**Kick-off: gantry spot welder for battery packs**

Small pack builders and repair shops join nickel strip to cylindrical lithium cells with hand-held welders. Their spots vary and operators tire. We need a free-standing gantry spot welding machine with its own bench and weld supply. The operator slides the work under the head by hand and starts each weld hands-free.

**Work**
- 18650 cells, up to 18.6 mm diameter and 65 mm long; nickel strip 10 x 0.2 mm. Include a fixture for a row of ten.
- Smooth, non-conducting work surface of at least 550 x 450 mm, carrying 300 N.
- Weld faces 20 to 140 mm above that surface.
- Head settable sideways over at least 200 mm.

**Welding**
- Two electrodes side by side, spots 4 to 5.5 mm apart.
- Powered stroke 50 mm. Force per electrode adjustable from 10 to 49 N, 98 N in all.
- Peak current at least 7 kA. One pair of spots every 2 s at 3 kA for 5 ms.

**Site**
- Indoor workshop with 230 V sockets and no other services. Mean draw 400 W.
- Floor space 950 x 700 mm, height 1,400 mm, mains leads not counted. Mass up to 75 kg, so that two people can place it.

**Safety**
- No pulse unless both electrodes press on the work.
- The head must not sink when power fails.
- A latching stop within reach. Any stored weld energy down to 5 V within two minutes of switching off.
- Protective earth on exposed metal of the mains enclosures.

**Business**
- 200 machines a year.
- Works cost 3,000 euro. Tooling must pay back within the first year.

Processes and suppliers are open.

---

## What the weld asks for

Three load cases size the machine:

- **Welding:** 98 N upward at the needles.
- **Jam:** whatever the drive can push. I limit it to 170 N.
- **Pack on the table:** 300 N. If a 300 mm wide strip of the 18 mm board took it alone over the 480 mm between rails, it would see 300 x 480 / 4 / (300 x 18² / 6) = 2.2 MPa.

At one weld every 2 s, 1,000 hours is 1.8 million strokes, so the driven axis needs rolling guides.

## Choosing the layout

| Question | Chosen | Alternative | Why it loses |
|---|---|---|---|
| Frame | Portal, 640 mm clear between posts | C-arm from a rear post | Needs a sliding arm for sideways setting and a separate stand for the supply |
| Weld energy | Capacitor bank | Mains transformer | 7 kA at 5 V is 35 kW, or 150 A from a 230 V socket |
| Supply's place | Shelf behind the beam | Floor | Two 1.5 m cables of 50 mm² drop 7 V at 7 kA; 0.5 m cables drop 2.4 V |
| Stroke drive | Stepper and ball screw | Air cylinder | The site has no air |
| Work height | Slide clamped by hand on a column | One long driven axis | 100 mm more rod span, 253 instead of 153 mm, bends (253/153)³ = 4.5 times as much under a side force |
| Weld force | A spring for each needle | Motor current | One motor cannot equalise two needles on uneven cells |

The posts also carry the rack and shelf. Height changes only with the pack type, so two star knobs do instead of a second motor. That serves the cost aim.

## Reaching every weld face

The tips stand 72 mm above the glass at mid setting. The slide moves 50 mm either way on the column, and the stroke runs 12 mm down and 38 mm up. The tips therefore reach from 10 to 160 mm. The column's brackets slide in the beam's lower slot, 220 mm left and 17 mm right of centre, where a knob meets the console.

At 2 N m of hand torque, the star knobs hold 2 x 2 / (0.2 x 0.008) x 0.15 = 375 N. A jam needs less than 170 N.

## Driving the head down, and keeping it up

A NEMA 23 stepper gives 0.6 N m continuously and 1 N m peak. Through a 10 mm lead at 90 % that is 0.6 x 2π x 0.9 / 0.010 = 340 N, or 565 N peak. At the bottom it must give 98 N for the needles and 80 N for the return springs, less about 21 N of head weight: 157 N. The 170 N limit, at 0.30 N m, leaves 13 N for friction. The coupling carries 2 N m. At 1,200 rpm the head moves at 200 mm/s.

Welding pushes the screw upward. A preloaded angular contact pair passes this into a solid shoulder of the bearing block, not into its sheet retainer. The lower bearing floats.

The carriage runs on two 10 mm hardened rods. The needles stand 62 mm in front of them, so each rod takes 98 x 62 / 2 = 3.0 N m, or 31 MPa.

A motor brake would add length and cost. Instead, a spring behind each rod lifts the carriage. With 1.1 mm wire, 10.9 mm mean diameter and 34 coils, its rate is 81,500 x 1.1⁴ / (8 x 10.9³ x 34) = 0.34 N/mm. It gives 23 N at the top and 40 N at the bottom. Corrected shear at the bottom is 1.14 x 8 x 39.6 x 10.9 / (π x 1.1³) = 940 MPa, so it is shot-peened. Its fatigue life between 540 and 940 MPa has still to be worked out for the wire's grade. At the top one spring would leave only about 2 N over the head's weight; the pair leaves 2 x 23 - 21 = 25 N.

## Two needles, two forces

Each holder hangs on an 8 mm ground plunger in a ball bushing, with 6 mm of overtravel. A 2 N/mm spring stands between the plunger's flag and a hollow knob with 1 mm thread pitch, so one turn is 2 N. With the knob fully in and 2.5 mm of overtravel, the force is 2 x (22 + 2.5) = 49 N; fully out, it is 6 N.

The flags darken slot sensors as the springs yield, and both must answer before a pulse. The needles are 5 mm apart. Their tips lie 0.75 mm off centre, so turning them sets 3.5 to 6.5 mm.

## Seven kiloamps from a wall socket

Eight 330 mF capacitors at 30 V hold 2.64 F and 1.2 kJ. A pulse of 3 kA for 5 ms takes 15 C, which a 10 A charger restores in 1.5 s.

Over-current trips at 8 kA. Six MOSFET modules rated 1,500 A pulsed give 9 kA; five would give 7.5 kA, below the trip. Two diode modules carry the cables' current when the switches open. When power drops, a relay puts 15 ohm across the bank: 15 x 2.64 x ln(30/5) = 71 s to 5 V.

## Making 200 a year

A die at an assumed 20,000 euro would add 100 euro to each machine in its first year. So nothing is moulded, cast or stamped to our drawing. Shapes come from stock sections, plate and sheet.

| Pieces | Material | Process | What it asks of the shape |
|---|---|---|---|
| Bench frame | S235 tube, 30 x 30 x 1.5 | Saw, drill, weld, powder coat | Square cuts, vent holes |
| Top, shelf | Plywood | Rout, paint | Flat outlines |
| Posts, beam, rails, column | 6063-T6 profile | Saw, drill (beam, column), anodise | Joints in the slots |
| Slide plates, carriage, head body | 6061-T6 | Mill, bore, anodise | Guide bores from one side |
| Plungers | C45 | Turn, harden, grind | One ground diameter |
| Force knobs, spacer | 11SMnPb30 | Turn | Round, bored from one end |
| Flags; stop rings | Acetal | Mill; turn | Simple blocks and rings |
| Holders, posts, links | Copper | Mill, plate | Flat contact faces |
| Busbars | Copper | Laser, tin | One 4 mm plate thickness |
| Case, console | DC01 | Laser or punch, bend, powder coat | Clinch nuts for screws |
| Insulators, terminal plate, cell fixture | Phenolic laminate | Rout or mill | Open pockets |

The tube frame is 7.5 m long in all and weighs 10 kg. A 3 mm wall would add 9 kg and use up almost all the mass allowance.

Motor, screw, bearings, bushings, capacitors, power modules, charger, touch panel, pedal and glass are bought.

## Leads that move with the head

The weld cables loop to either side of the head. The motor lead hangs from the beam by a tie that travels with the column. Sensor leads pass behind the column to keyed plugs at the console's back. Inside the console each lead to the roof has a turn of slack, so the tray can be lowered while connected.

## Building and servicing it

1. Weld the bench; fit top, mat and glass.
2. Bolt on posts and rack, then shelf with console, then beam.
3. Build the slide round the ball screw. Grooves and dowels in the base plate locate the three cross blocks. The rods drop in from above, and a screw in the bearing block locks each.
4. Add the weld head, fit the column and hang it from the beam.
5. Build the supply, stand it on the shelf and connect the leads.

Two screws release each needle. The supply's back panel comes off for the controller and charge boards.

## Check against the brief

| Target | Verdict |
|---|---|
| Floor space, height | Met: about 840 x 635 mm with signal and pedal leads, 1,268 mm high |
| 75 kg | To be weighed; estimate 65 kg |
| Surface, 300 N | Met: glass 636 x 550 mm; 2.2 MPa in the board, where plywood bears over 10 MPa even across its face grain |
| Ten-cell fixture | Met: ten seats at 18.7 mm pitch |
| Weld faces 20 to 140 mm | Partly met: the needles reach 10 to 160 mm, but tall packs are restricted in depth, see below |
| Sideways 200 mm | Met: 237 mm, nearly all to the left |
| Stroke, force | Stroke met: 50 mm. Force to be tested: the springs set 6 to 49 N each, but at the bottom of the stroke the drive has only 13 N left for friction; if that is too little, the driver's current limit must rise |
| Spot spacing | Met: 3.5 to 6.5 mm |
| 7 kA | To be tested; switches rated 9 kA if they share evenly. Their heating over a whole pulse must be calculated first |
| 2 s cycle | Recharge 1.5 s; whole cycle to be tested |
| 400 W mean | To be tested. Outputs are at most 225 + 35 + 100 = 360 W at this pace, before losses. That bound needs 90 % efficiency, so the real 24 V loads must be added up |
| Both electrodes pressed | To be tested; firing waits for both sensors, but a shorted MOSFET would bypass them. The controller therefore withholds ready when the open needles carry bank voltage, and the touch panel's PLC starts no stroke without ready |
| Head must not sink | To be tested; the two return springs leave about 25 N in hand at the top. The drive needs 98 + 80 - 21 = 157 N at the bottom, before friction and close to its 170 N limit, so full needle force must be tested there |
| Stop, earth, hands-free start | Fitted, the stop about 260 mm behind the bench's front edge and a pedal for the start; to be tested |
| Bank to 5 V | Missed when the bank's fuse has blown; 71 s while it is whole. The bleed resistor must sit on the plus busbar itself, ahead of that fuse, where it holds any short in its lead to 30 / 15 = 2 A; this takes a relay of its own. Seats for both and the way of their leads have still to be worked out |
| 3,000 euro | Not costed: parts, labour and any jigs must be priced before release, the jigs also against the one-year payback. Stock sections, no dies and hand-set height serve it |

Trade-offs I accept, except the leads, the height setting and, until the buyer answers, tall packs:

- **Beam twist.** With an estimated torsion constant of 1.95 cm⁴, 98 N moves the tips about 1.2 mm; 40 N moves them 0.5 mm.
- **Tall packs.** The column ends 114 mm above the glass and the console's feet 96 mm. Taller packs must stay in front of them. That leaves 85 mm behind the needles: is this enough for the buyer's packs?
- **Leads behind the column** hang almost to the glass, so deep packs can catch them and must be guided past them. They need a holder that keeps them up, which isn't in the model yet.
- **Heavy pulses.** 7 kA for 5 ms takes 35 C and needs 3.5 s to recharge.
- **Height setting.** Missed so far: the head must be held by hand while the knobs are slack. A constant-force spring on the column must take over that weight. Its force has to be worked out once the slide is weighed, and so has a seat for its drum.

To the buyer: the model that follows has neither the bleed resistor on the busbar, with its relay, nor the column's spring. Both protect people: they must be built in, and tested along with the return springs and the block on the stroke, before I release it. The holder for the leads must be built in, and I need your answer on tall packs, before then too.

design.py (build123d, millimetres) builds the pieces and their assembly, and ends with product, the parts list, where each made piece names the folder of its shop programs. Its other words: bodies: what moves as one, the first standing still; joins: how the copies of a body hold; joints: a tree, each at 0 in the pose drawn; holds_by: the pair that keeps a setting, or hand, or load; loose: taken away before the rest moves; stops: copies that meet at the end of a range; couples: gears, screws, belts and cables; springs: their two ends; cables: drawn only; order: each copy with the way it comes from, and how far; show: about six seconds of the product at work; beside: lies by the product; carries: the load of its use; yearly: how many are made in a year; spec: the ratings, loads, sizes and flows of such a product; drives: what moves each axis; tools: tool points with their payload; unit: two parts of one bought reducer or screw. Part 1 of 4:

FILE: design.py
"""Gantry spot welder for battery packs: bench, portal, ball-screw weld head, transistor supply and touch console."""

from collections import namedtuple
from functools import cache
from math import atan2, cos, degrees, radians, sin, sqrt, tan

from build123d import *


X, Y, Z = Vector(1, 0, 0), Vector(0, 1, 0), Vector(0, 0, 1)
SIDES = (-1, 1)
STANDING = (Align.CENTER, Align.CENTER, Align.MIN)

# ISO metric threads: pitch, clearance hole, counterbore (diameter, depth)
PITCH = {3: 0.5, 4: 0.7, 5: 0.8, 6: 1, 8: 1.25, 10: 1.5, 12: 1.75, 18: 1}
CLEAR = {3: 3.4, 4: 4.5, 5: 5.5, 6: 6.6, 8: 9}
HEAD_ROOM = {4: (7.5, 4.5), 5: (9.5, 5.5)}
CLINCH = {3: (4.2, 6.3, 1.5), 4: (5.4, 7.9, 2)}  # self-clinching nuts: hole, body, height
POINT = 140  # angle of a drill's point
LEAD_IN = 0.3

# ---- Bench
TOP_L, TOP_W, TOP_Z = 800, 600, 750
BOARD, MAT, MAT_INSET, PANEL_R = 18, 2, 1, 2
TUBE, TUBE_WALL, TUBE_R = 30, 1.5, 2
LEG_X, LEG_Y, LEG_Z = 355, 255, 25
DECK_Z = TOP_Z - MAT
FRAME_Z = DECK_Z - BOARD
LEG_L, LONG_RAIL_L, SHORT_RAIL_L = FRAME_Z - LEG_Z, 2 * LEG_X - TUBE, 2 * LEG_Y - TUBE
LOW_RAIL_Z, CROSS_RAIL_Y = 115, (-5, 145)
LONG_RAIL_SCREWS, SHORT_RAIL_SCREWS = (-280, 0, 280), (-120, 120)
VENT_D, WOOD_PILOT, WOOD_CLEAR, ACCESS_D = 4, 3, 5, 10
FOOT_D, FOOT_H, FOOT_STEM, INSERT_FLANGE, INSERT_L = 58, 12, 55, 5, 22
GLASS, GLASS_Y = (636, 550, 8), -23
GLASS_Z = TOP_Z + GLASS[2]

# ---- Portal and rack, of heavy 40 x 40 profile with slot 8
PROFILE, PROFILE_R, CORE_D = 40, 1.5, 6.8
HALF = PROFILE / 2
SLOT, LIP, SLOT_ROOM, SLOT_KNEE, SLOT_DEPTH, SLOT_FLOOR = 8.2, 4.3, 19.6, 7.4, 11.6, 11.2
VOID, VOID_AT = 5, 15
POST_X, POST_Y, POST_L = 340, -10, 392
REAR_Y, REAR_POST_L = 230, 232
BEAM_L, BEAM_Z = 800, DECK_Z + POST_L
BEAM_HOLE_D, BEAM_HOLE_X, TIE_X = 3, (120, 140), -92
RACK_Z = DECK_Z + REAR_POST_L
SIDE_RAIL_L, BACK_RAIL_L = REAR_Y - POST_Y - PROFILE, 2 * POST_X - PROFILE
COLUMN_L, COLUMN_STOP_T = 260, 3
COLUMN_Z = BEAM_Z - COLUMN_L
BRACKET, BRACKET_W, BRACKET_WALL, BRACKET_RIB, BRACKET_HOLE = 40, 36, 5, 3, 23
T_NUT_L, END_CAP_T = 20, 4
TAB_L, TAB_PLAY = 4, 0.1
STRIP_WALL, STRIP_DEPTH, STRIP_BARB = 1, 6, 0.4
SHELF_L, SHELF_W, SHELF_Y = 800, 250, 137
SHELF_Z = RACK_Z + BOARD + MAT
SHELF_SCREW_Y, SHELF_SINK_D, SHELF_RECESS = (60, 170), 20, 1.5

# ---- Slide. Its pieces have their origin on the ball screw's axis.
SCREW_Y, SCREW_D, SCREW_LEAD = -73, 12, 10
SLIDE_W, BASE_T, BASE_Z, BASE_L, BASE_GAP = 76, 12, 870, 230, 0.5
BASE_BACK = POST_Y - HALF - BASE_GAP - SCREW_Y
BASE_FRONT = BASE_BACK - BASE_T
GROOVE, GROOVE_PLAY = 1.5, 0.1
BLOCK_BACK, BLOCK_FRONT, MOTOR_PLATE_FRONT, BLOCK_R = BASE_FRONT + GROOVE, -24, -31, 1
FOOT_PLATE_Z, BEARING_BLOCK_Z, MOTOR_PLATE_Z = 875, 1036, 1077
PLATE_T, BEARING_BLOCK_T, BLOCK_SCREW_X = 10, 14, 16
DOWEL_D, DOWEL_L, DOWEL_OUT = 4, 16, 6
ROD_X, ROD_D, ROD_L, ROD_PLAY = 26, 10, 210, 0.02
ROD_FLOOR, ROD_CLEAR, ROD_LEAD_IN = 1.5, 10.2, 0.8  # the rods and the return springs' pins stand on this floor
BEARING_ID, BEARING_OD, BEARING_W, BEARING_RING, BEARING_RELIEF = 8, 16, 5, 10.6, 13  # bearing 688
THRUST_OD, THRUST_W, THRUST_RING, THRUST_RELIEF = 19, 6, 12, 16  # angular contact bearing 719/8
BEARING_PROUD = 0.3  # so that the retainer presses the outer rings
FIXED_BEARING_Z = BEARING_BLOCK_Z - BEARING_PROUD
RETAINER, RETAINER_T, RETAINER_HOLES = 30, 3, 19
SPACER_BORE, SPACER_D, SPACER_L, SCREW_END_D = 8.1, 10.4, 3, 6
COUPLING_D, COUPLING_L, COUPLING_Z, COUPLING_SCREWS = 20, 25, 1056, (5, 18)
MOTOR, MOTOR_L, MOTOR_FLANGE, MOTOR_PILOT, MOTOR_HOLES, MOTOR_SHAFT_D, MOTOR_SHAFT_L = 57, 54, 5, 38.1, 47.14, 8, 21  # NEMA 23
MOTOR_Z, SHAFT_FLAT = MOTOR_PLATE_Z + PLATE_T, 0.5
CARRIAGE_Z, CARRIAGE_H, CARRIAGE_FRONT, CARRIAGE_BACK = 910, 40, -33, BASE_FRONT - 1.5
NUT_D, NUT_L, NUT_FLANGE_D, NUT_FLANGE_T, NUT_FLATS, NUT_PCD = 24, 40, 40, 10, 30, 32  # ball nut 1210
LM10, LM8 = (10, 19, 55), (8, 15, 45)  # LM10LUU and LM8LUU: bore, outside, length
BUSHING_PLAY = 0.02  # h6 in H7
STROKE_DOWN, STROKE_UP = 12, 38  # at the working height the stroke ends before the plungers go solid
STOP_RING_BORE, STOP_RING_D, STOP_RING_FIT, STOP_RING_SEAT = 10.2, 18, 0.08, 1.5
STOP_RING_Z = FOOT_PLATE_Z + PLATE_T - STOP_RING_SEAT
STOP_RING_T = CARRIAGE_Z - STROKE_DOWN - STOP_RING_Z
LIFT_AT, LIFT_D, LIFT_WIRE, LIFT_COILS, LIFT_FREE = [(s * 28, 19) for s in SIDES], 12, 1.1, 34, 167  # return springs, 0.34 N/mm each, shot-peened
LIFT_POCKET, LIFT_PIN_D = 37, 8
LIFT_L = CARRIAGE_Z + LIFT_POCKET - FOOT_PLATE_Z - PLATE_T
STOP_SCREW_Z = CARRIAGE_Z + CARRIAGE_H + STROKE_UP + 8.5 / 2
SENSOR, SENSOR_GAP, SENSOR_SLOT, SENSOR_HOLE = (7, 14, 14), 6, 7, 10.5
HOME_X, HOME_Z, HOME_PIN, HOME_PIN_DEPTH = -18, CARRIAGE_Z + CARRIAGE_H + STROKE_UP + 6, (1.8, 3, 20), 8  # between the left return spring and the ball nut
CHEEK_T, CHEEK_W, CHEEK_L, CHEEK_Z, CHEEK_GAP = 12, 39, 130, 985, 0.3
TONGUE_W, TONGUE_H, TONGUE_L = 7.8, 3, {-1: 106, 1: 69.8}
CHEEK_SCREWS, CHEEK_SINK, STAR_KNOBS = (-25, 25), 9, (-45, 45)
CHEEK_X = {-1: -HALF - CHEEK_GAP, 1: HALF}
STAR_D, STAR_L, STAR_STUD = 36, 40, 22
HEIGHT_UP = BEAM_Z - BRACKET - CHEEK_Z - CHEEK_L / 2
HEIGHT_DOWN = CHEEK_Z + STAR_KNOBS[0] - T_NUT_L / 2 - COLUMN_Z

# ---- Weld head. Its origin lies under the body, between the plungers.
BODY_W, BODY_D, BODY_H, BODY_Z, BODY_CHAMFER = 64, 32, 88, 900, 7.5
PLUNGER_X, PLUNGER_Y = 20, SCREW_Y + CARRIAGE_FRONT - BODY_D / 2
WINDOW_Z, WINDOW_H, WINDOW_FLOOR = 46, 28, 7
NEEDLE_SLOT_W, NEEDLE_SLOT_H, NEEDLE_SLOT_DEPTH, NEEDLE_SLOT_R = 14, 26, 7, 3.5
BODY_SCREW_X, BODY_SCREW_Z, BODY_DOWEL_Z, BODY_SCREW_SINK = 7, (18, 40), 29, 12
BODY_DOWEL_DEPTH, DOWEL_SLOT_L = 9, 5  # one dowel sits in a hole, the other in a slot that points at it
SENSOR_X, SENSOR_Z, SENSOR_LEAD_D = 5, WINDOW_Z + WINDOW_H - SENSOR[2], 4
HEAD_COVER_T, HEAD_COVER_CHAMFER, HEAD_COVER_SCREW_Z, HEAD_COVER_SIDE_SCREW = 1, 7, 35, (11, 81)
OVERTRAVEL, PLUNGER_D, PLUNGER_PLAY, PLUNGER_FOOT_D, PLUNGER_FOOT_T, PLUNGER_FILLET, PLUNGER_PIN = 6, 8, 0.01, 21, 4, 0.5, (7, 8)
FLAG_H, FLAG_IN, FLAG_OUT, FLAG_PLAY, VANE_T, VANE_H = 7, 18.5, 11, 0.1, 2, 7
KNOB_D, KNOB_H, KNOB_NECK, KNOB_THREAD, KNOB_ENGAGED, KNOB_BORE, KNOB_BORE_L = 22, 24, 18, 18, 8, 12, 38
KNOB_RELIEF = (16.4, 2)
SPRING_D, SPRING_WIRE, SPRING_COILS, SPRING_PRELOAD = 11, 1.3, 16, 4  # 2 N/mm
SPRING_Z = WINDOW_Z + FLAG_H
SPRING_L = BODY_H - KNOB_ENGAGED + KNOB_BORE_L - SPRING_Z
INSULATOR = (24, 26, 3)
HOLDER_TOP = -OVERTRAVEL - PLUNGER_FOOT_T - INSULATOR[2]
HOLDER_T, HOLDER_IN, HOLDER_OUT, HOLDER_H, HOLDER_END = 26, 0.5, 39, 30, 14
HOLDER_OUTLINE = [(HOLDER_IN, -HOLDER_H), (15, -HOLDER_H), (30, -HOLDER_END, 9), (HOLDER_OUT, -HOLDER_END), (HOLDER_OUT, 0), (8, 0), (HOLDER_IN, -5)]
HOLDER_SCREW_Y, HOLDER_GRIP, LUG_BOLT_Z = 7, 8, -7
BUSH_D, BUSH_FLANGE = 5, (7.5, 1.5)
NEEDLE_D, NEEDLE_L, NEEDLE_X, NEEDLE_TIP_D, NEEDLE_TAPER, NEEDLE_GROOVE, TIP_Z = 3, 75, 2.5, 1.5, 4, 1.3, 830
NEEDLE_Y = -HOLDER_T / 2 + NEEDLE_GROOVE - NEEDLE_D / 2
CLAMP_W, CLAMP_H, CLAMP_T, CLAMP_HEEL, CLAMP_X, CLAMP_Z, CLAMP_SCREWS = 15, 24, 4.6, 2, 8, -18, (-6.5, 6.5)
CLAMP_LIFT = NEEDLE_D - 2 * NEEDLE_GROOVE
LUG_T, LUG_D, LUG_L, LUG_AXIS, LUG_RISE, WELD_CABLE_D = 3, 14, 42, 7.5, 35, 14
SENSE_T, SENSE_D, SLEEVE_D, SLEEVE_FROM, SLEEVE_TO = 0.8, 12, 4, 9, 31

# ---- Supply. Its origin is the case's lower left front corner.
CASE_L, CASE_W, CASE_H, SHEET = 400, 204, 254, 1.5
CASE_X, CASE_Y, RUBBER_FOOT = -343, 45, (20, 16, 12)
CASE_FEET = [(x, y) for x in (36, 364) for y in (18, 186)]
SKIRT_H, SKIRT_FROM, COVER_L, RETURN = 42, 8, CASE_L - 4, 16
BACK_LIP_Z, BACK_SKIRT_H, BACK_SCREW_X, BACK_SCREW_Z = 236, 24, (24, 190, 356), (15, 243)
BACK_PANEL, VENT, VENT_PITCH, VENTS, VENTS_AT = (381, 246), (4, 60), 9, 20, (275, 185)
COVER_SCREW_X, COVER_SCREW_Z, LID_SCREWS = (40, 267), 32, [(10, 50), (10, 180)]
LOUVRE, LOUVRE_X, LOUVRE_Z = (46, 9, 4), (235, 325), (187, 200, 213)
BEZEL_D, BEZEL_SCREW_X, BEZEL_SCREW_Z = 18, CASE_L - 10, (53, 191)
BEZEL_PLAY = 0.5  # a side, before the powder coat
FASCIA, FASCIA_T = (176, 226), 0.5  # self-adhesive film
DISPLAY_WINDOW, DISPLAY_Z = (154, 86), 179
DISPLAY, DISPLAY_BOARD, DISPLAY_HOLES = (170, 104, 3.5), (100, 70, 9), (162, 96)
ROCKER_AT, ROCKER_HOLE, ROCKER_DEPTH, FRONT_EARTH_AT = (170, 50), (12.9, 19.2), 17.1, (150, 22)
COVER_EARTH_AT, BACK_EARTH_AT = (60, 182), (40, 200)  # flush studs
FAN, FAN_T, FAN_HOLES, FAN_Y, FAN_Z = 92, 25, 82.5, 57, (63, 158)  # 92 mm fan
GRILLE_RADII, GRILLE_SLOT, GRILLE_SPOKE = (14, 20, 26, 32, 38), 4.5, 3
FUSE_AT, FUSE_D, INLET_AT, INLET_BODY, INLET_SCREWS, EARTH_AT = (181, 90), 12, (181, 47), (20, 27), 40, (186, 187)  # IEC 60320 C14
PLATE_AT, TERMINAL_PLATE, PLATE_WINDOW, PLATE_SCREWS = (265, 107), (152, 128, 3), (116, 116), (136, 112)
PLUS_AT, MINUS_AT, TERMINAL, TERMINAL_R, TERMINAL_OUT, TERMINAL_SCREW, TERMINAL_GRIP = (248, 73), (280, 123), 28, 2, 13, 8.5, 15
CAP_D, CAP_L, CAP_POST, CAP_PITCH, CAP_X, CAP_Z = 76, 105, (13, 4), 31.8, (110, 190, 270, 350), (54, 134)
CAP_PLAY, CAP_STUD = 1.4, (12, 16)  # sleeved cans go up to 76.9
CAP_NUT_SHOULDER, CAP_NUT_FLANGE, CAP_NUT_FLATS, CAP_NUT_H, CAP_NUT_PLAY = 22, (30, 3), 19, 17, 0.5
BUS_Y, BUS_T, BUS_R = 20, 4, 3
BUS_BACK = BUS_Y + BUS_T
PLUS_BUS = [(98, 58), (364, 58), (364, 130), (98, 130)]
MINUS_BUS = [(60, 172), (60, 22), (364, 22), (364, 50), (90, 50), (90, 138), (364, 138), (364, 172)]
BUS_POSTS = {"plus": [(150, 94), (310, 94)], "minus": [(78, 94), (230, 30), (230, 162)]}
BANK_FUSE, BANK_FUSE_BODY, BANK_FUSE_HOLES, BANK_FUSE_Y = (47, 8, 0.8), (8.4, 22), 38, 10
FET, FET_HOLES, FET_PINS, FET_X, FET_Z = (25, 12, 38), 30.2, (12.7, 15), range(100, 251, 30), 206  # SOT-227
DIODE_X, CATHODE_BUS = (310, 340), [(297, 176), (353, 176), (353, 205), (297, 205)]
DRAIN_BUS = (CATHODE_BUS[1][0], 222, 246)  # right end, lower and upper edge
FINGER_W, DRAIN_TIP, SOURCE_ROOT, SOURCE_TIP = 13, 207, 192, 205
BRIDGE_AT, BRIDGE_L, BRIDGE_SPAN, BRIDGE_HOLES = (325, 153), 78, 46, (14, 62)
LINK_PILLAR_AT = (MINUS_AT[0], 150)
LINK_Y, LINK_T, LINK_SCREWS = 8, 6, [(MINUS_AT[0] + s * 7, 234) for s in SIDES]
CRADLE_T, CRADLE_X, CRADLE_H, CRADLE_FOOT = 2, ((66, 394), (90, 372)), (246, 160), 20
CRADLE_Y = (34, BUS_BACK + CAP_POST[1] + CAP_L)
CRADLE_SCREW_X, CRADLE_SLOT, FET_WINDOW = (100, 230, 360), 8.5, (270, 42)
SINK_L, SINK_H, SINK_D, SINK_BASE, SINK_FIN, SINK_FIN_Z, SINK_SCREWS = 306, 62, 32, 8, 2, range(-30, 31, 10), (286, 50)
SINK_X = (FET_X[0] + DIODE_X[-1]) / 2
WALL_X, WALL_Y, WALL_H, WALL_SCREW_X = (20, 378), 158, 248, (70, 230, 340)
WALL_BACK = WALL_Y + SHEET
WALL_PORTS, PORT_D = [(72, 82), (72, 106), (146, 200)], 16
CHARGER, CHARGER_AT, CHARGER_HOLES = (215, 115, 30), (270, 186), (150, 50)
AUX, AUX_AT, AUX_HOLES = (99, 82, 30), (296, 60), (55, 40)
BLEEDER, BLEEDER_FOOT, BLEEDER_TAGS = (49, 14.2, 14.8), (9.3, 28, 2.6), 72.5  # standard 50 W housing HS50: body, length of a foot, width over both and thickness, length over the tags
BLEEDER_AT, BLEEDER_HOLES = (124, 119), (39.7, 21.4)  # its two holes lie on a diagonal
RELAY, RELAY_AT, RELAY_HOLES, RELAY_TAB = (32, 27, 22), (90, 54), 44, 8
PCB, STANDOFF_L, LEDGE = 1.6, 8, 16  # LEDGE: height of the bought units' screw terminals
# Boards on the partition: middle (x, z), size, hole pattern
IO_BOARD = ((33, 137), (60, 218), [(x, z) for x in (-5, 24) for z in (-103, 3, 103)])
CONTROLLER = ((82, 188), (100, 100), [(x, z) for x in (-45, 45) for z in (-45, 45)])
CHARGE_BOARD = ((165, 66), (90, 70), [(x, z) for x in (-40, 40) for z in (-30, 30)])
IO_FACE = WALL_BACK - STANDOFF_L - PCB
GATE_BOARD, GATE_LIFT = ((173, 194), (180, 64)), 10
WAY, HEADERS, DSUB_Z = 5.08, {16: 200, 5: 48}, 98  # pluggable terminal blocks by their ways; D-sub 25
HEADER_D, HEADER_H, DSUB_PEGS = 12, 8.6, [(4.9, s * 23.5) for s in SIDES]
SOCKETS = {  # keyed sockets on the boards
    "controller": {"power": (33, 42), "charge": (19, 42), "relay": (6, 42), "io": (-16, 42), "coil": (-42, 26), "gate": (42, -12), "display": (42, 8), "thermistor": (42, -30)},
    "io": {"link": (23, 28), "lower fan": (23, -66), "upper fan": (23, 56)},
    "charge": {"charger": (38, -12), "bank": (-38, -12), "relay": (-8, -14), "bleeder": (0, -28), "control": (-38, 14), "set": (38, 12)},
    "gate": {"drive": (-82, -22)},
}

# ---- Console. Its origin lies under the shelf, on the bench's middle line.
CONSOLE_X, CONSOLE_W, CONSOLE_H, CONSOLE_LIP = 197, 216, 114, 18
CONSOLE_FRONT, CONSOLE_BROW, CONSOLE_BACK = -50, 10, 150
CONSOLE_SLOPE = degrees(atan2(CONSOLE_H - CONSOLE_LIP, CONSOLE_BROW - CONSOLE_FRONT))
CONSOLE_FLOOR, TRAY_BACK = SHEET - CONSOLE_H, CONSOLE_BACK - SHEET
CONSOLE_SCREW_X, CONSOLE_SCREW_IN = (-84, 0, 84), 9
CONSOLE_RETURN, REAR_SCREW_X, REAR_SCREW_Z = 58, (-70, 0, 70), -50  # a driver passes under the back rail
CONSOLE_HANGERS = [(x, y) for x in (-80, 80) for y in (40, 120)]
CONSOLE_FEET = [(x, y) for x in (-88, 88) for y in (-32, 132)]
PANEL, PANEL_BODY, PANEL_SCREEN, PANEL_SCREWS = (148, 94, 6), (136, 70, 28), (110, 62), (110, 84)
PANEL_SEAM, PANEL_SEAM_Y, PANEL_LAMP_D, PANEL_LAMPS = 0.5, 34, 1.6, [(x, 38) for x in (42, 50, 58)]
PANEL_PLUGS = {16: (-14, 12), 5: (46, 12)}
DRIVER, DRIVER_AT, DRIVER_HOLES = (75, 118, 34), (-56, 62), 110
PSU, PSU_AT, PSU_HOLES = (129, 97, 30), (50, 58), (33, 78)
# In a row across the back: sockets, the cord's gland, mains switch and earth screw
LEAD_X = {"motor": -84, "firing": -57, "home": -30, "control": -3, "pedal": 24}
ROW_Z, GLAND_X, SWITCH_X, EARTH_X, SHELL_EARTH_AT = -74, 50, 72, 92, (60, 120)
GX_D, GX_FLANGE, GX_IN, GX_OUT, GX_PLUG_L = 16, (19, 2), 9, 8, 40  # circular connector GX16
LOOP_Y, LOOP_Z, LOOP_R = 78, -38, 24  # slack in each lead from tray to shell
STOP_AT, STOP_D, STOP_BODY_R = (-91, -10), 22, 10  # on the slope, left of the panel
TRAVERSE = (-(POST_X - 2 * HALF - 2 * BRACKET), CONSOLE_X - CONSOLE_W / 2 - HALF - CHEEK_T - STAR_L)

# ---- Pedal, plugs and the work
PEDAL_AT, PEDAL, PEDAL_PIVOT = (80, -180), (66, 100, 32), (33, 19)
WALL_PLUGS, TREADLE_SWING = [(-287, 660, 364), (-248, 660, 368)], 5
CELL_D, CELL_L, CELL_CAP_D, CELL_PITCH, CELLS, NICKEL = 18.6, 65, 9, 18.7, 10, (10, 180, 0.2)  # the largest 18650 of IEC 61960
PACK_AT, JIG, JIG_SEAT_R, JIG_SEAT_DEPTH, MAGNET = (-59, -174), (14, 190, 59), 10, 2, (6, 3)
CELL_Y = [(k - (CELLS - 1) / 2) * CELL_PITCH for k in range(CELLS)]


# ---- Holes. kind: drill, tap, ream, flat (flat-bottomed), seat (bored), sink (countersink) or clinch.
Holes = namedtuple("Holes", "kind d along depth spots blind", defaults=[False])


def corners(a, b=None, at=(0, 0)):
    """The four points of an a x b pattern."""
    return [(at[0] + i * a / 2, at[1] + k * (b or a) / 2) for i in SIDES for k in SIDES]


def on_x(x, points):
    return [(x, y, z) for y, z in points]


def on_y(y, points):
    return [(x, y, z) for x, z in points]


def on_z(z, points):
    return [(x, y, z) for x, y in points]


def counterbored(m, along, depth, spots, sink=None):
    return [Holes("drill", CLEAR[m], along, depth, spots), Holes("flat", HEAD_ROOM[m][0], along, sink or HEAD_ROOM[m][1], spots, True)]


def clinched(m, along, t, spots):
    """Holes for self-clinching nuts, which sit on the sheet's far face."""
    return Holes("clinch", CLINCH[m][0], along, t, spots)


def pilot(holes):
    """Diameter and full depth of the drill that goes before a tap or reamer."""
    if holes.kind == "tap":
        return round(holes.d - PITCH[holes.d] + 0.01, 1), holes.depth + 3 * PITCH[holes.d] * holes.blind
    if holes.kind == "ream":
        return holes.d - 0.2, holes.depth + holes.blind
    return holes.d, holes.depth


TABLE_BOLTS = [(s * (POST_X + HALF + BRACKET_HOLE), y) for s in SIDES for y in (POST_Y, REAR_Y)]
TOP_SCREWS = [(x, s * LEG_Y) for s in SIDES for x in LONG_RAIL_SCREWS] + [(s * LEG_X, y) for s in SIDES for y in SHORT_RAIL_SCREWS]
SHELF_SCREWS = [(s * POST_X, y - SHELF_Y) for s in SIDES for y in SHELF_SCREW_Y]
RODS = [(s * ROD_X, 0) for s in SIDES]
BEAM_HOLES = [(-HALF, -VOID_AT, BEAM_L / 2 + x) for x in BEAM_HOLE_X]
BLOCKS = [(FOOT_PLATE_Z, PLATE_T), (BEARING_BLOCK_Z, BEARING_BLOCK_T), (MOTOR_PLATE_Z, PLATE_T)]
BLOCK_SCREWS = [(s * BLOCK_SCREW_X, z + t / 2 - BASE_Z) for z, t in BLOCKS for s in SIDES]
BLOCK_DOWELS = [(0, z + t / 2 - BASE_Z) for z, t in BLOCKS]
CHEEK_HOLES = [(CHEEK_X[s] + s * CHEEK_T / 2, CHEEK_Z + z - BASE_Z) for s in SIDES for z in CHEEK_SCREWS]
NUT_SCREWS = corners(NUT_PCD / sqrt(2))
BODY_SCREWS = [(s * BODY_SCREW_X, z) for s in SIDES for z in BODY_SCREW_Z]
BODY_DOWELS = [(s * BODY_SCREW_X, BODY_DOWEL_Z) for s in SIDES]
PLUNGERS = [(s * PLUNGER_X, 0) for s in SIDES]
HOLDER_SCREWS = [(0, s * HOLDER_SCREW_Y) for s in SIDES]
FAN_SCREWS = [p for z in FAN_Z for p in corners(FAN_HOLES, at=(FAN_Y, z))]
INLET_HOLES = [(INLET_AT[0], INLET_AT[1] + s * INLET_SCREWS / 2) for s in SIDES]
COVER_SCREWS = [(x, COVER_SCREW_Z) for x in COVER_SCREW_X]
BEZEL_SCREWS = [(BEZEL_SCREW_X, z) for z in BEZEL_SCREW_Z]
BACK_SCREWS = [(x, z) for z in BACK_SCREW_Z for x in BACK_SCREW_X]
BACK_BEZEL_SCREWS = [(BEZEL_SCREW_X, z) for z in BACK_SCREW_Z]
SKIRT_NUTS, LIP_NUTS = ([(x, z) for x in (*BACK_SCREW_X, BEZEL_SCREW_X)] for z in BACK_SCREW_Z)
DISPLAY_STUDS = corners(*DISPLAY_HOLES, at=(CASE_W / 2, DISPLAY_Z))
CRADLE_SCREWS = [[(x, y + CRADLE_FOOT - 7) for x in CRADLE_SCREW_X] for y in CRADLE_Y]
WALL_SCREWS = [(x, WALL_Y + RETURN - 6) for x in WALL_SCREW_X]
CAPS = [(x, z) for z in CAP_Z for x in CAP_X]
CAP_PLUS = [(x, z + s * CAP_PITCH / 2) for z, s in zip(CAP_Z, (1, -1)) for x in CAP_X]
CAP_MINUS = [(x, z - s * CAP_PITCH / 2) for z, s in zip(CAP_Z, (1, -1)) for x in CAP_X]
FET_SCREWS = [(x, FET_Z + s * FET_HOLES / 2) for x in (*FET_X, *DIODE_X) for s in SIDES]
# SOT-227, seen on its terminals: drain (3) upper left, gate (2) upper right, source (4) lower left; the lower right source (1) is the gate's return alone
DRAINS, GATES = ([(x + s * FET_PINS[0] / 2, FET_Z + FET_PINS[1] / 2) for x in FET_X] for s in SIDES)
SOURCES, GATE_RETURNS = ([(x + s * FET_PINS[0] / 2, FET_Z - FET_PINS[1] / 2) for x in FET_X] for s in SIDES)
CATHODES, ANODES = ([(x + s * FET_PINS[0] / 2, FET_Z + row * FET_PINS[1] / 2) for x in DIODE_X for s in SIDES] for row in SIDES)
BRIDGE_SCREWS = corners(*BRIDGE_HOLES, at=BRIDGE_AT)
DRAIN_TAP = DRAINS[2]
GATE_SCREWS = GATES + GATE_RETURNS + [DRAIN_TAP]
FUSE_LIVE = BUS_POSTS["plus"][0]
FUSE_LOAD = (FUSE_LIVE[0] - BANK_FUSE_HOLES, FUSE_LIVE[1])
TERMINAL_SCREWS = [(s * TERMINAL_SCREW, s * TERMINAL_SCREW) for s in SIDES]
UNIT_SCREWS = {"charger": corners(*CHARGER_HOLES, at=CHARGER_AT), "aux": corners(*AUX_HOLES, at=AUX_AT)}
BLEEDER_SCREWS = [(BLEEDER_AT[0] + s * BLEEDER_HOLES[0] / 2, BLEEDER_AT[1] - s * BLEEDER_HOLES[1] / 2) for s in SIDES]
RELAY_SCREWS = [(RELAY_AT[0] + s * RELAY_HOLES / 2, RELAY_AT[1]) for s in SIDES]
DRIVER_SCREWS = [(DRIVER_AT[0], DRIVER_AT[1] + s * DRIVER_HOLES / 2) for s in SIDES]
REAR_SCREWS = [(x, REAR_SCREW_Z) for x in REAR_SCREW_X]
LEAD_SOCKETS = [(x, ROW_Z) for x in LEAD_X.values()]


def shifted(at, points):
    return [(at[0] + a, at[1] + b) for a, b in points]


IO_POSTS = shifted(IO_BOARD[0], IO_BOARD[2])
REAR_POSTS = shifted(CONTROLLER[0], CONTROLLER[2]) + shifted(CHARGE_BOARD[0], CHARGE_BOARD[2])


def rail_holes(places):
    """The screws' heads pass the lower wall and bear on the upper one."""
    return [Holes("drill", d, Z * -s, TUBE_WALL, [(x, 0, s * TUBE / 2) for x in places]) for s, d in zip(SIDES, (ACCESS_D, WOOD_CLEAR))]


def block_holes(t):
    """What the three cross blocks of the slide share: threads and a dowel hole for the base plate."""
    return [Holes("tap", 5, -Y, 11, [(s * BLOCK_SCREW_X, BLOCK_BACK, t / 2) for s in SIDES], True), Holes("ream", DOWEL_D, -Y, DOWEL_OUT + 1, [(0, BLOCK_BACK, t / 2)], True)]


def cheek_holes(side):
    screws = counterbored(5, -Y, CHEEK_W, [(side * CHEEK_T / 2, CHEEK_W, z) for z in CHEEK_SCREWS], CHEEK_SINK)
    return screws + [Holes("drill", CLEAR[8], X, CHEEK_T, [(0, HALF + BASE_GAP, z) for z in STAR_KNOBS])] * (side > 0)


def holder_holes(side):
    screws = shifted((side * PLUNGER_X, 0), HOLDER_SCREWS)
    return [
        Holes("tap", 4, Y, 9, [(side * CLAMP_X, -HOLDER_T / 2, CLAMP_Z + z) for z in CLAMP_SCREWS], True),
        Holes("tap", 6, X * -side, 11, [(side * HOLDER_OUT, 0, LUG_BOLT_Z)], True),
        Holes("flat", 8, Z, HOLDER_H - HOLDER_GRIP, on_z(-HOLDER_H, screws), True),
        Holes("drill", BUSH_D, Z, HOLDER_GRIP, on_z(-HOLDER_GRIP, screws)),
    ]


def post_holes(length):
    return [Holes("tap", 8, Y, 14, [(0, 0, 0)], True), *counterbored(4, Y, length, on_y(0, TERMINAL_SCREWS), length - TERMINAL_GRIP)]


POST_LENGTH = {"plus": TERMINAL_OUT + BUS_Y, "minus": TERMINAL_OUT + LINK_Y}
HOLES = {
    "long_rail": rail_holes(LONG_RAIL_SCREWS),
    "short_rail": rail_holes(SHORT_RAIL_SCREWS),
    "low_rail": [Holes("drill", VENT_D, Z, TUBE_WALL, [(0, 0, -TUBE / 2)])],
    "top": [Holes("drill", CLEAR[8], Z, BOARD, on_z(0, TABLE_BOLTS)), Holes("drill", WOOD_PILOT, Z, 15, on_z(0, TOP_SCREWS), True)],
    "shelf": [
        Holes("drill", CLEAR[8], -Z, BOARD, on_z(BOARD, SHELF_SCREWS)),
        Holes("flat", SHELF_SINK_D, -Z, SHELF_RECESS, on_z(BOARD, SHELF_SCREWS), True),
        Holes("sink", SHELF_SINK_D, -Z, SHELF_SINK_D / 2, on_z(BOARD - SHELF_RECESS, SHELF_SCREWS)),
        Holes("drill", WOOD_PILOT, Z, 15, on_z(0, shifted((CONSOLE_X, -SHELF_Y), CONSOLE_HANGERS)), True),
    ],
    "beam": [Holes("drill", BEAM_HOLE_D, X, HALF - VOID_AT - VOID / 2, BEAM_HOLES)],
    "column": [Holes("tap", 8, Z, 18, [(0, 0, 0)])],
    "base_plate": [
        *counterbored(5, -Y, BASE_T, on_y(BASE_BACK, BLOCK_SCREWS)),
        Holes("ream", DOWEL_D, Y, BASE_T - GROOVE, on_y(BLOCK_BACK, BLOCK_DOWELS)),
        Holes("tap", 5, Y, BASE_T, on_y(BASE_FRONT, [*CHEEK_HOLES, (0, STOP_SCREW_Z - BASE_Z)])),
        Holes("tap", 3, Y, 8, [(HOME_X, BASE_FRONT, HOME_Z + SENSOR_HOLE - BASE_Z)], True),
    ],
    "foot_plate": [
        *block_holes(PLATE_T),
        Holes("drill", VENT_D, -Z, PLATE_T, on_z(PLATE_T, [*RODS, *LIFT_AT])),
        Holes("seat", STOP_RING_D, -Z, STOP_RING_SEAT, on_z(PLATE_T, RODS), True),
        Holes("seat", ROD_D, -Z, PLATE_T - STOP_RING_SEAT - ROD_FLOOR, on_z(PLATE_T - STOP_RING_SEAT, RODS), True),
        Holes("seat", LIFT_PIN_D, -Z, PLATE_T - ROD_FLOOR, on_z(PLATE_T, LIFT_AT), True),
        Holes("drill", BEARING_RELIEF, -Z, PLATE_T, [(0, 0, PLATE_T)]),
        Holes("seat", BEARING_OD, -Z, BEARING_W + 1, [(0, 0, PLATE_T)], True),
    ],
    "bearing_block": [
        Holes("ream", ROD_D, Z, BEARING_BLOCK_T, on_z(0, RODS)),
        Holes("sink", ROD_D + 2 * ROD_LEAD_IN, -Z, ROD_D / 2 + ROD_LEAD_IN, on_z(BEARING_BLOCK_T, RODS)),
        *block_holes(BEARING_BLOCK_T),
        Holes("drill", THRUST_RELIEF, Z, BEARING_BLOCK_T, [(0, 0, 0)]),
        Holes("seat", THRUST_OD, Z, 2 * THRUST_W - BEARING_PROUD, [(0, 0, 0)], True),
        Holes("tap", 3, Z, 7, on_z(0, corners(RETAINER_HOLES)), True),
        Holes("flat", HEAD_ROOM[4][0], Y, 8, [(x, BLOCK_FRONT, BEARING_BLOCK_T / 2) for x, _ in RODS], True),
        Holes("tap", 4, Y, -BLOCK_FRONT - ROD_D / 2 + 1, [(x, BLOCK_FRONT, BEARING_BLOCK_T / 2) for x, _ in RODS]),
    ],
    "motor_plate": [
        *block_holes(PLATE_T),
        Holes("drill", ROD_CLEAR, -Z, PLATE_T, on_z(PLATE_T, RODS)),
        Holes("seat", MOTOR_PILOT + 0.05, -Z, PLATE_T, [(0, 0, PLATE_T)]),
        Holes("tap", 4, -Z, PLATE_T, on_z(PLATE_T, corners(MOTOR_HOLES))),
    ],
    "carriage": [
        Holes("seat", LM10[1], -Z, CARRIAGE_H, on_z(CARRIAGE_H, RODS)),
        Holes("seat", NUT_D, -Z, CARRIAGE_H, [(0, 0, CARRIAGE_H)]),
        Holes("drill", LIFT_PIN_D + 1, -Z, CARRIAGE_H, on_z(CARRIAGE_H, LIFT_AT)),
        Holes("flat", LIFT_D + 1, Z, LIFT_POCKET, on_z(0, LIFT_AT), True),
        Holes("tap", 4, -Z, 8, on_z(CARRIAGE_H, NUT_SCREWS), True),
        Holes("ream", 3, -Z, HOME_PIN_DEPTH, [(HOME_X, BASE_FRONT - SENSOR[1] / 2, CARRIAGE_H)], True),
        Holes("tap", 4, Y, 12, on_y(CARRIAGE_FRONT, shifted((0, BODY_Z - CARRIAGE_Z), BODY_SCREWS)), True),
        Holes("ream", 4, Y, 8, on_y(CARRIAGE_FRONT, shifted((0, BODY_Z - CARRIAGE_Z), BODY_DOWELS)), True),
    ],
    "head_body": [
        Holes("ream", LM8[1], Z, WINDOW_Z + 1, on_z(0, PLUNGERS), True),
        Holes("tap", KNOB_THREAD, -Z, KNOB_ENGAGED + KNOB_NECK + 2, on_z(BODY_H, PLUNGERS), True),
        Holes("drill", SENSOR_LEAD_D, -Z, BODY_H - WINDOW_Z - WINDOW_H, [(s * SENSOR_X, 0, BODY_H) for s in SIDES]),
        *counterbored(4, Y, BODY_D, on_y(-BODY_D / 2, BODY_SCREWS), BODY_SCREW_SINK),
        Holes("tap", 3, Y, BODY_D / 2 - WINDOW_FLOOR, [(s * SENSOR_X, WINDOW_FLOOR, SENSOR_Z + SENSOR_HOLE) for s in SIDES]),
        Holes("tap", 3, Y, 6, [(0, -BODY_D / 2, HEAD_COVER_SCREW_Z)], True),
        Holes("ream", DOWEL_D, -Y, BODY_DOWEL_DEPTH, on_y(BODY_D / 2, BODY_DOWELS[:1]), True),
        *[Holes("tap", 3, X * -s, 6, on_x(s * BODY_W / 2, [HEAD_COVER_SIDE_SCREW]), True) for s in SIDES],
    ],
    "head_cover": [
        Holes("drill", CLEAR[3], -Y, HEAD_COVER_T, [(0, -BODY_D / 2, HEAD_COVER_SCREW_Z)]),
        *[Holes("drill", CLEAR[3], X * s, HEAD_COVER_T, on_x(s * BODY_W / 2, [HEAD_COVER_SIDE_SCREW])) for s in SIDES],
    ],
    "plunger": [
        Holes("tap", 3, Z, PLUNGER_FOOT_T, on_z(-OVERTRAVEL - PLUNGER_FOOT_T, HOLDER_SCREWS)),
        Holes("tap", 3, Y, PLUNGER_D, [(0, -PLUNGER_D / 2, WINDOW_Z + FLAG_H / 2)]),
    ],
    "flag": [Holes("ream", PLUNGER_D, -Z, FLAG_H, [(0, 0, FLAG_H)]), Holes("drill", 3.1, Y, 2 * WINDOW_FLOOR, [(0, FLAG_PLAY - WINDOW_FLOOR, FLAG_H / 2)])],
    "insulator": [Holes("drill", BUSH_D, -Z, INSULATOR[2], on_z(INSULATOR[2], HOLDER_SCREWS))],
    "clamp": [Holes("drill", CLEAR[4], -Y, CLAMP_T, [(0, -CLAMP_LIFT, z) for z in CLAMP_SCREWS])],
    "chassis": [
        Holes("drill", CLEAR[4], X, SHEET, on_x(0, [*FAN_SCREWS, EARTH_AT])),
        Holes("drill", FUSE_D + 0.3, X, SHEET, on_x(0, [FUSE_AT])),
        clinched(3, X, SHEET, on_x(0, INLET_HOLES)),
        Holes("drill", CLEAR[4], Z, SHEET, on_z(0, CRADLE_SCREWS[0])),
        Holes("drill", CLEAR[3], Z, SHEET, on_z(0, WALL_SCREWS)),
        clinched(3, Z, SHEET, on_z(0, CASE_FEET)),
        clinched(3, Y, SHEET, on_y(SHEET, COVER_SCREWS)),
        clinched(3, -Y, SHEET, on_y(CASE_W, SKIRT_NUTS)),
        clinched(3, -Z, SHEET, on_z(CASE_H - SHEET, LID_SCREWS)),
    ],
    "cover": [
        Holes("drill", 4, Y, SHEET, on_y(0, COVER_SCREWS)),
        Holes("drill", 4, -Z, SHEET, on_z(CASE_H, [*LID_SCREWS, COVER_EARTH_AT])),
        clinched(3, Y, SHEET, on_y(0, BEZEL_SCREWS + corners(*PLATE_SCREWS, at=PLATE_AT))),
        clinched(3, -Y, SHEET, on_y(CASE_W, LIP_NUTS)),
    ],
    "bezel": [
        Holes("drill", 4, -Y, SHEET, on_y(-BEZEL_PLAY, BEZEL_SCREWS)),
        Holes("drill", 4, Y, SHEET, on_y(CASE_W + BEZEL_PLAY, BACK_BEZEL_SCREWS)),
        Holes("drill", 3, -X, SHEET, on_x(CASE_L, DISPLAY_STUDS)),
        Holes("drill", 4, -X, SHEET, on_x(CASE_L, [FRONT_EARTH_AT])),
    ],
    "back_panel": [Holes("drill", 4, Y, SHEET, on_y(CASE_W, [*BACK_SCREWS, BACK_EARTH_AT]))],
    "partition": [
        clinched(3, Z, SHEET, on_z(SHEET, WALL_SCREWS)),
        Holes("drill", 4.2, Y, SHEET, on_y(WALL_Y, IO_POSTS + REAR_POSTS)),
        Holes("drill", PORT_D, Y, SHEET, on_y(WALL_Y, WALL_PORTS)),
        Holes("drill", CLEAR[4], Y, SHEET, on_y(WALL_Y, UNIT_SCREWS["charger"])),
        Holes("drill", CLEAR[3], Y, SHEET, on_y(WALL_Y, UNIT_SCREWS["aux"])),
        clinched(3, -Y, SHEET, on_y(WALL_BACK, BLEEDER_SCREWS + RELAY_SCREWS)),
    ],
    "front_cradle": [
        clinched(4, Z, CRADLE_T, on_z(SHEET, CRADLE_SCREWS[0])),
        clinched(4, Y, CRADLE_T, on_y(CRADLE_Y[0], BUS_POSTS["plus"] + BUS_POSTS["minus"])),
        Holes("drill", CLEAR[4], Y, CRADLE_T, on_y(CRADLE_Y[0], corners(*SINK_SCREWS, at=(SINK_X, FET_Z)))),
    ],
    "rear_cradle": [clinched(4, Z, CRADLE_T, on_z(SHEET, CRADLE_SCREWS[1]))],
    "heat_sink": [Holes("tap", 4, Y, SINK_BASE, on_y(0, corners(*SINK_SCREWS) + shifted((-SINK_X, -FET_Z), FET_SCREWS)))],
    "plus_busbar": [
        Holes("drill", CLEAR[5], Y, BUS_T, on_y(BUS_Y, CAP_PLUS)),
        Holes("drill", CLEAR[4], Y, BUS_T, on_y(BUS_Y, BUS_POSTS["plus"])),
        Holes("tap", 4, Y, BUS_T, on_y(BUS_Y, [*shifted(PLUS_AT, TERMINAL_SCREWS), FUSE_LOAD])),
        Holes("tap", 5, Y, BUS_T, on_y(BUS_Y, BRIDGE_SCREWS[::2])),
    ],
    "minus_busbar": [Holes("drill", CLEAR[5], Y, BUS_T, on_y(BUS_Y, CAP_MINUS)), Holes("drill", CLEAR[4], Y, BUS_T, on_y(BUS_Y, BUS_POSTS["minus"] + SOURCES))],
    "drain_busbar": [Holes("drill", CLEAR[4], Y, BUS_T, on_y(BUS_Y, DRAINS + ANODES)), Holes("tap", 5, Y, BUS_T, on_y(BUS_Y, LINK_SCREWS))],
    "cathode_busbar": [Holes("drill", CLEAR[4], Y, BUS_T, on_y(BUS_Y, CATHODES)), Holes("tap", 5, Y, BUS_T, on_y(BUS_Y, BRIDGE_SCREWS[1::2]))],
    "freewheel_link": counterbored(5, Y, BUS_Y - LINK_Y, on_y(LINK_Y, BRIDGE_SCREWS)),
    "output_link": [*counterbored(5, Y, BUS_Y - LINK_Y, on_y(LINK_Y, LINK_SCREWS)), Holes("tap", 4, Y, LINK_T, on_y(LINK_Y, shifted(MINUS_AT, TERMINAL_SCREWS) + [LINK_PILLAR_AT]))],
    "terminal_plate": [
        Holes("drill", CLEAR[3], Y, TERMINAL_PLATE[2], on_y(-TERMINAL_PLATE[2], corners(*PLATE_SCREWS, at=PLATE_AT))),
        Holes("drill", 5, Y, TERMINAL_PLATE[2], on_y(-TERMINAL_PLATE[2], [LINK_PILLAR_AT])),
    ],
    "console_shell": [
        Holes("drill", WOOD_CLEAR, -Z, SHEET, on_z(0, CONSOLE_HANGERS)),
        Holes("drill", 4, Y, SHEET, [(x, CONSOLE_FRONT, CONSOLE_SCREW_IN - CONSOLE_H) for x in CONSOLE_SCREW_X]),
        Holes("drill", 4, -Y, SHEET, on_y(CONSOLE_BACK, REAR_SCREWS)),
        Holes("drill", 4, -Z, SHEET, on_z(0, [SHELL_EARTH_AT])),
    ],
    "console_tray": [
        clinched(3, Y, SHEET, [(x, CONSOLE_FRONT + SHEET, CONSOLE_SCREW_IN - CONSOLE_H) for x in CONSOLE_SCREW_X]),
        clinched(3, -Y, SHEET, on_y(TRAY_BACK, REAR_SCREWS)),
        Holes("drill", GX_D + 0.3, -Y, SHEET, on_y(TRAY_BACK, LEAD_SOCKETS)),
        Holes("drill", 12.3, -Y, SHEET, [(GLAND_X, TRAY_BACK, ROW_Z)]),
        clinched(3, Z, SHEET, on_z(-CONSOLE_H, CONSOLE_FEET)),
        clinched(3, -Z, SHEET, on_z(CONSOLE_FLOOR, DRIVER_SCREWS)),
        Holes("drill", CLEAR[3], Z, SHEET, on_z(-CONSOLE_H, corners(*PSU_HOLES, at=PSU_AT))),
        Holes("drill", CLEAR[4], -Y, SHEET, [(EARTH_X, TRAY_BACK, ROW_Z)]),
    ],
    "jig_plate": [Holes("flat", MAGNET[0] + 0.1, X, JIG_SEAT_DEPTH + MAGNET[1], [(0, y, JIG[2] / 2) for y in CELL_Y], True)],
}
SLOPE = Plane((0, (CONSOLE_FRONT + CONSOLE_BROW) / 2, (CONSOLE_LIP - CONSOLE_H) / 2), X, Z.rotate(Axis.X, CONSOLE_SLOPE))


# ---- Features that many pieces share


def drill(table):
    """Cuts a table of holes into the piece that is being built."""
    for holes in table:
        with Locations(*[Plane(spot, z_dir=holes.along) for spot in holes.spots]):
            if holes.kind == "sink":
                Cone(holes.d / 2, 0, holes.depth, align=STANDING, mode=Mode.SUBTRACT)
                continue
            Cylinder(holes.d / 2, holes.depth, align=STANDING, mode=Mode.SUBTRACT)
            if holes.kind in ("ream", "seat"):
                Cone(holes.d / 2 + LEAD_IN, holes.d / 2, LEAD_IN, align=STANDING, mode=Mode.SUBTRACT)
            if holes.blind and holes.kind in ("drill", "tap", "ream"):
                d, depth = pilot(holes)
                Cylinder(d / 2, depth, align=STANDING, mode=Mode.SUBTRACT)
                with Locations((0, 0, depth)):
                    Cone(d / 2, 0, d / 2 / tan(radians(POINT / 2)), align=STANDING, mode=Mode.SUBTRACT)


def block(xs, ys, zs, mode=Mode.ADD):
    with Locations((min(xs), min(ys), min(zs))):
        Box(*(abs(b - a) for a, b in (xs, ys, zs)), align=Align.MIN, mode=mode)


def boss(d, length, spots=((0, 0, 0),), along=Z, mode=Mode.ADD):
    with Locations(*[Plane(spot, z_dir=along) for spot in spots]):
        Cylinder(d / 2, length, align=STANDING, mode=mode)


def bore(d, length, spots=((0, 0, 0),), along=Z):
    boss(d, length, spots, along, Mode.SUBTRACT)


def outline(points, plane=Plane.XY):
    """A sketch through (x, y) or (x, y, corner radius)."""
    with BuildSketch(plane) as sketch:
        with BuildLine():
            Polyline([p[:2] for p in points], close=True)
        make_face()
        for radius in {p[2] for p in points if len(p) > 2}:
            rounded = [Vector(p[:2]) for p in points if p[2:] == (radius,)]
            fillet([v for v in sketch.vertices() if any((Vector(v) - p).length < 1e-6 for p in rounded)], radius)
    return sketch.sketch


def rectangle(w, h, at=(0, 0), r=0):
    a, b, d, c = corners(w, h, at)
    return [(*p, r) if r else p for p in (a, d, c, b)]


def hexagon(flats):
    return [(flats / sqrt(3) * cos(radians(a)), flats / sqrt(3) * sin(radians(a))) for a in range(0, 360, 60)]

def along_x(points, x0, x1, mode=Mode.ADD):
    extrude(outline(points, Plane.YZ.offset(x0)), x1 - x0, dir=X, mode=mode)


def along_y(points, y0, y1, mode=Mode.ADD):
    extrude(outline(points, Plane.XZ.offset(-y0)), y1 - y0, dir=Y, mode=mode)


def along_z(points, z0, z1, mode=Mode.ADD):
    extrude(outline(points, Plane.XY.offset(z0)), z1 - z0, dir=Z, mode=mode)


def turned(points, mode=Mode.ADD):
    """Revolves a half section of (radius, z)."""
    revolve(outline(points, Plane.XZ), Axis.Z, mode=mode)


def bent(path, t=SHEET):
    """The section of a bent sheet whose outside follows the path, which turns left. The inside radius is one thickness."""
    points = [Vector(p) for p in path]
    normals = [Z.cross(b - a).normalized() for a, b in zip(points, points[1:])]
    inside = [p + (m + n) * (t / (1 + m.dot(n))) for p, m, n in zip(points, normals[:1] + normals, normals + normals[-1:])]
    ends = (0, len(path) - 1)
    out, back = ([(p.X, p.Y) if k in ends else (p.X, p.Y, r) for k, p in enumerate(side)] for side, r in ((points, 2 * t), (inside, t)))
    return out + back[::-1]


def ring(inner, outer, length):
    with BuildPart() as piece:
        boss(outer, length)
        bore(inner, length)
    return piece.part


# ---- Bench


def tube(length, holes=()):
    with BuildPart() as piece:
        with BuildSketch(Plane.YZ):
            RectangleRounded(TUBE, TUBE, TUBE_R)
            RectangleRounded(TUBE - 2 * TUBE_WALL, TUBE - 2 * TUBE_WALL, TUBE_R - TUBE_WALL, mode=Mode.SUBTRACT)
        extrude(amount=length / 2, both=True)
        drill(holes)
    return piece.part


def make_leg():
    return tube(LEG_L)


def make_long_rail():
    return tube(LONG_RAIL_L, HOLES["long_rail"])


def make_short_rail():
    return tube(SHORT_RAIL_L, HOLES["short_rail"])


def make_low_rail():
    return tube(SHORT_RAIL_L, HOLES["low_rail"])


def make_cross_rail():
    return tube(LONG_RAIL_L, HOLES["low_rail"])


def make_leg_insert():
    with BuildPart() as piece:
        along_z(rectangle(TUBE, TUBE, r=TUBE_R), -INSERT_FLANGE, 0)
        along_z(rectangle(TUBE - 2 * TUBE_WALL + 0.04, TUBE - 2 * TUBE_WALL + 0.04, r=1), 0, INSERT_L)
        chamfer(piece.edges().group_by(Axis.Z)[-1], 0.8)
        bore(10, INSERT_FLANGE + INSERT_L, [(0, 0, -INSERT_FLANGE)])
    return piece.part


def make_levelling_foot():
    with BuildPart() as piece:
        turned([(0, 0), (FOOT_D / 2, 0), (FOOT_D / 2, 4, 2), (FOOT_D / 4, FOOT_H - 1, 12), (5, FOOT_H), (5, FOOT_STEM - 1), (4, FOOT_STEM), (0, FOOT_STEM)])
    return piece.part


def panel(length, width, t, holes=()):
    with BuildPart() as piece:
        with BuildSketch():
            RectangleRounded(length, width, PANEL_R)
        extrude(amount=t)
        drill(holes)
    return piece.part


def make_top():
    return panel(TOP_L, TOP_W, BOARD, HOLES["top"])


def make_top_mat():
    """It is notched so that posts and brackets are bolted to the bare board."""
    with BuildPart() as piece:
        add(panel(TOP_L - 2 * MAT_INSET, TOP_W - 2 * MAT_INSET, MAT))
        with Locations(*[(s * TOP_L / 2, y) for s in SIDES for y in (POST_Y, REAR_Y)]):
            Box(TOP_L - 2 * (POST_X - HALF) + MAT_INSET, PROFILE + MAT_INSET, MAT, align=STANDING, mode=Mode.SUBTRACT)
    return piece.part


def make_glass():
    return panel(*GLASS)


def make_shelf():
    return panel(SHELF_L, SHELF_W, BOARD, HOLES["shelf"])


def make_shelf_mat():
    return panel(SHELF_L - 2 * MAT_INSET, SHELF_W - 2 * MAT_INSET, MAT)


# ---- Portal


def profile_outline():
    """The outside of the 40 x 40 profile, with its four T-slots."""
    flank = [(HALF, SLOT / 2), (HALF - LIP, SLOT / 2), (HALF - LIP, SLOT_ROOM / 2), (HALF - SLOT_KNEE, SLOT_ROOM / 2), (HALF - SLOT_DEPTH, SLOT_FLOOR / 2)]
    side, points = [(x, -y) for x, y in flank] + flank[::-1] + [(HALF, HALF, PROFILE_R)], []
    for _ in range(4):
        points += side
        side = [(-p[1], p[0], *p[2:]) for p in side]
    return points


def profile(length, holes=()):
    with BuildPart() as piece:
        with BuildSketch():
            add(outline(profile_outline()))
            Circle(CORE_D / 2, mode=Mode.SUBTRACT)
            with GridLocations(2 * VOID_AT, 2 * VOID_AT, 2, 2):
                Rectangle(VOID, VOID, mode=Mode.SUBTRACT)
        extrude(amount=length)
        drill(holes)
    return piece.part


def make_post():
    return profile(POST_L)


def make_rear_post():
    return profile(REAR_POST_L)


def make_beam():
    return profile(BEAM_L, HOLES["beam"])


def make_side_rail():
    return profile(SIDE_RAIL_L)


def make_back_rail():
    return profile(BACK_RAIL_L)


def make_column():
    return profile(COLUMN_L, HOLES["column"])


def strip_outline():
    """A U that lies flush in the slot, with a barb behind each lip."""
    w = SLOT / 2
    leg = [(0, w), (-LIP, w), (-LIP, w + STRIP_BARB), (-STRIP_DEPTH, w - STRIP_BARB / 2), (-STRIP_DEPTH, w - STRIP_WALL), (-STRIP_WALL, w - STRIP_WALL)]
    return leg + [(x, -y) for x, y in leg[::-1]]


STRIP_L = {"beam": BEAM_L, "post": POST_L, "outer": POST_L - BRACKET, "rear": REAR_POST_L - BRACKET, "rail": SIDE_RAIL_L}


def slot_strip(where):
    with BuildPart() as piece:
        along_z(strip_outline(), 0, STRIP_L[where])
    return piece.part


def make_beam_strip():
    return slot_strip("beam")


def make_post_strip():
    return slot_strip("post")


def make_outer_strip():
    return slot_strip("outer")


def make_rear_strip():
    return slot_strip("rear")


def make_rail_strip():
    return slot_strip("rail")


def make_corner_bracket():
    """Its legs run along x and z from the corner."""
    with BuildPart() as piece:
        along_y([(0, 0), (BRACKET, 0), (BRACKET, BRACKET_WALL + 1), (BRACKET_WALL + 1, BRACKET), (0, BRACKET)], -BRACKET_W / 2, BRACKET_W / 2)
        inside = BRACKET_W / 2 - BRACKET_RIB
        along_y([(BRACKET_WALL, BRACKET_WALL, 3), (BRACKET, BRACKET_WALL), (BRACKET, BRACKET), (BRACKET_WALL, BRACKET)], -inside, inside, Mode.SUBTRACT)
        bore(CLEAR[8], BRACKET_WALL, [(BRACKET_HOLE, 0, 0)])
        bore(CLEAR[8], BRACKET_WALL, [(0, 0, BRACKET_HOLE)], X)
    return piece.part


def make_column_bracket():
    """Two tabs guide it in the beam's slot and take the T-nut along."""
    with BuildPart() as piece:
        add(make_corner_bracket())
        with Locations(*[(BRACKET_HOLE + s * (T_NUT_L / 2 + TAB_PLAY + TAB_L / 2), 0, -TONGUE_H) for s in SIDES]):
            Box(TAB_L, TONGUE_W, TONGUE_H, align=STANDING)
    return piece.part


def make_t_nut():
    """Slot 8, M8; z = 0 is the profile's face, and x runs along the slot."""
    half = [(SLOT / 2 - 0.2, -1.5), (SLOT / 2 - 0.2, -LIP), (9.5, -LIP), (9.5, -7.5), (6.5, -10.5)]
    with BuildPart() as piece:
        along_x(half + [(-y, z) for y, z in half[::-1]], -T_NUT_L / 2, T_NUT_L / 2)
        bore(8, SLOT_DEPTH, along=-Z)
    return piece.part


def make_end_cap():
    with BuildPart() as piece:
        along_z(rectangle(PROFILE, PROFILE, r=PROFILE_R), 0, END_CAP_T)
        chamfer(piece.edges().group_by(Axis.Z)[-1], 0.8)
        turned([(0, 0), (0, -10), (CORE_D / 2 - 0.6, -10), (CORE_D / 2 + 0.02, -9), (CORE_D / 2 + 0.02, 0)])
    return piece.part


def make_column_stop():
    return panel(PROFILE, PROFILE, COLUMN_STOP_T, [Holes("drill", CLEAR[8], Z, COLUMN_STOP_T, [(0, 0, 0)])])


# ---- Slide


BASE_OUTLINE = rectangle(SLIDE_W, BASE_L, (0, BASE_L / 2), BLOCK_R)
CHEEK_OUTLINE = rectangle(CHEEK_W, CHEEK_L, (CHEEK_W / 2, 0), BLOCK_R)


def make_base_plate():
    with BuildPart() as piece:
        along_y(BASE_OUTLINE, BASE_FRONT, BASE_BACK)
        for z, t in BLOCKS:  # a groove and a dowel locate each cross block
            along_y(rectangle(SLIDE_W, t + GROOVE_PLAY, (0, z + t / 2 - BASE_Z)), BASE_FRONT, BLOCK_BACK, Mode.SUBTRACT)
        drill(HOLES["base_plate"])
    return piece.part


def tongue_outline(side):
    return rectangle(TONGUE_W, TONGUE_L[side], (HALF + BASE_GAP, 0), 1)
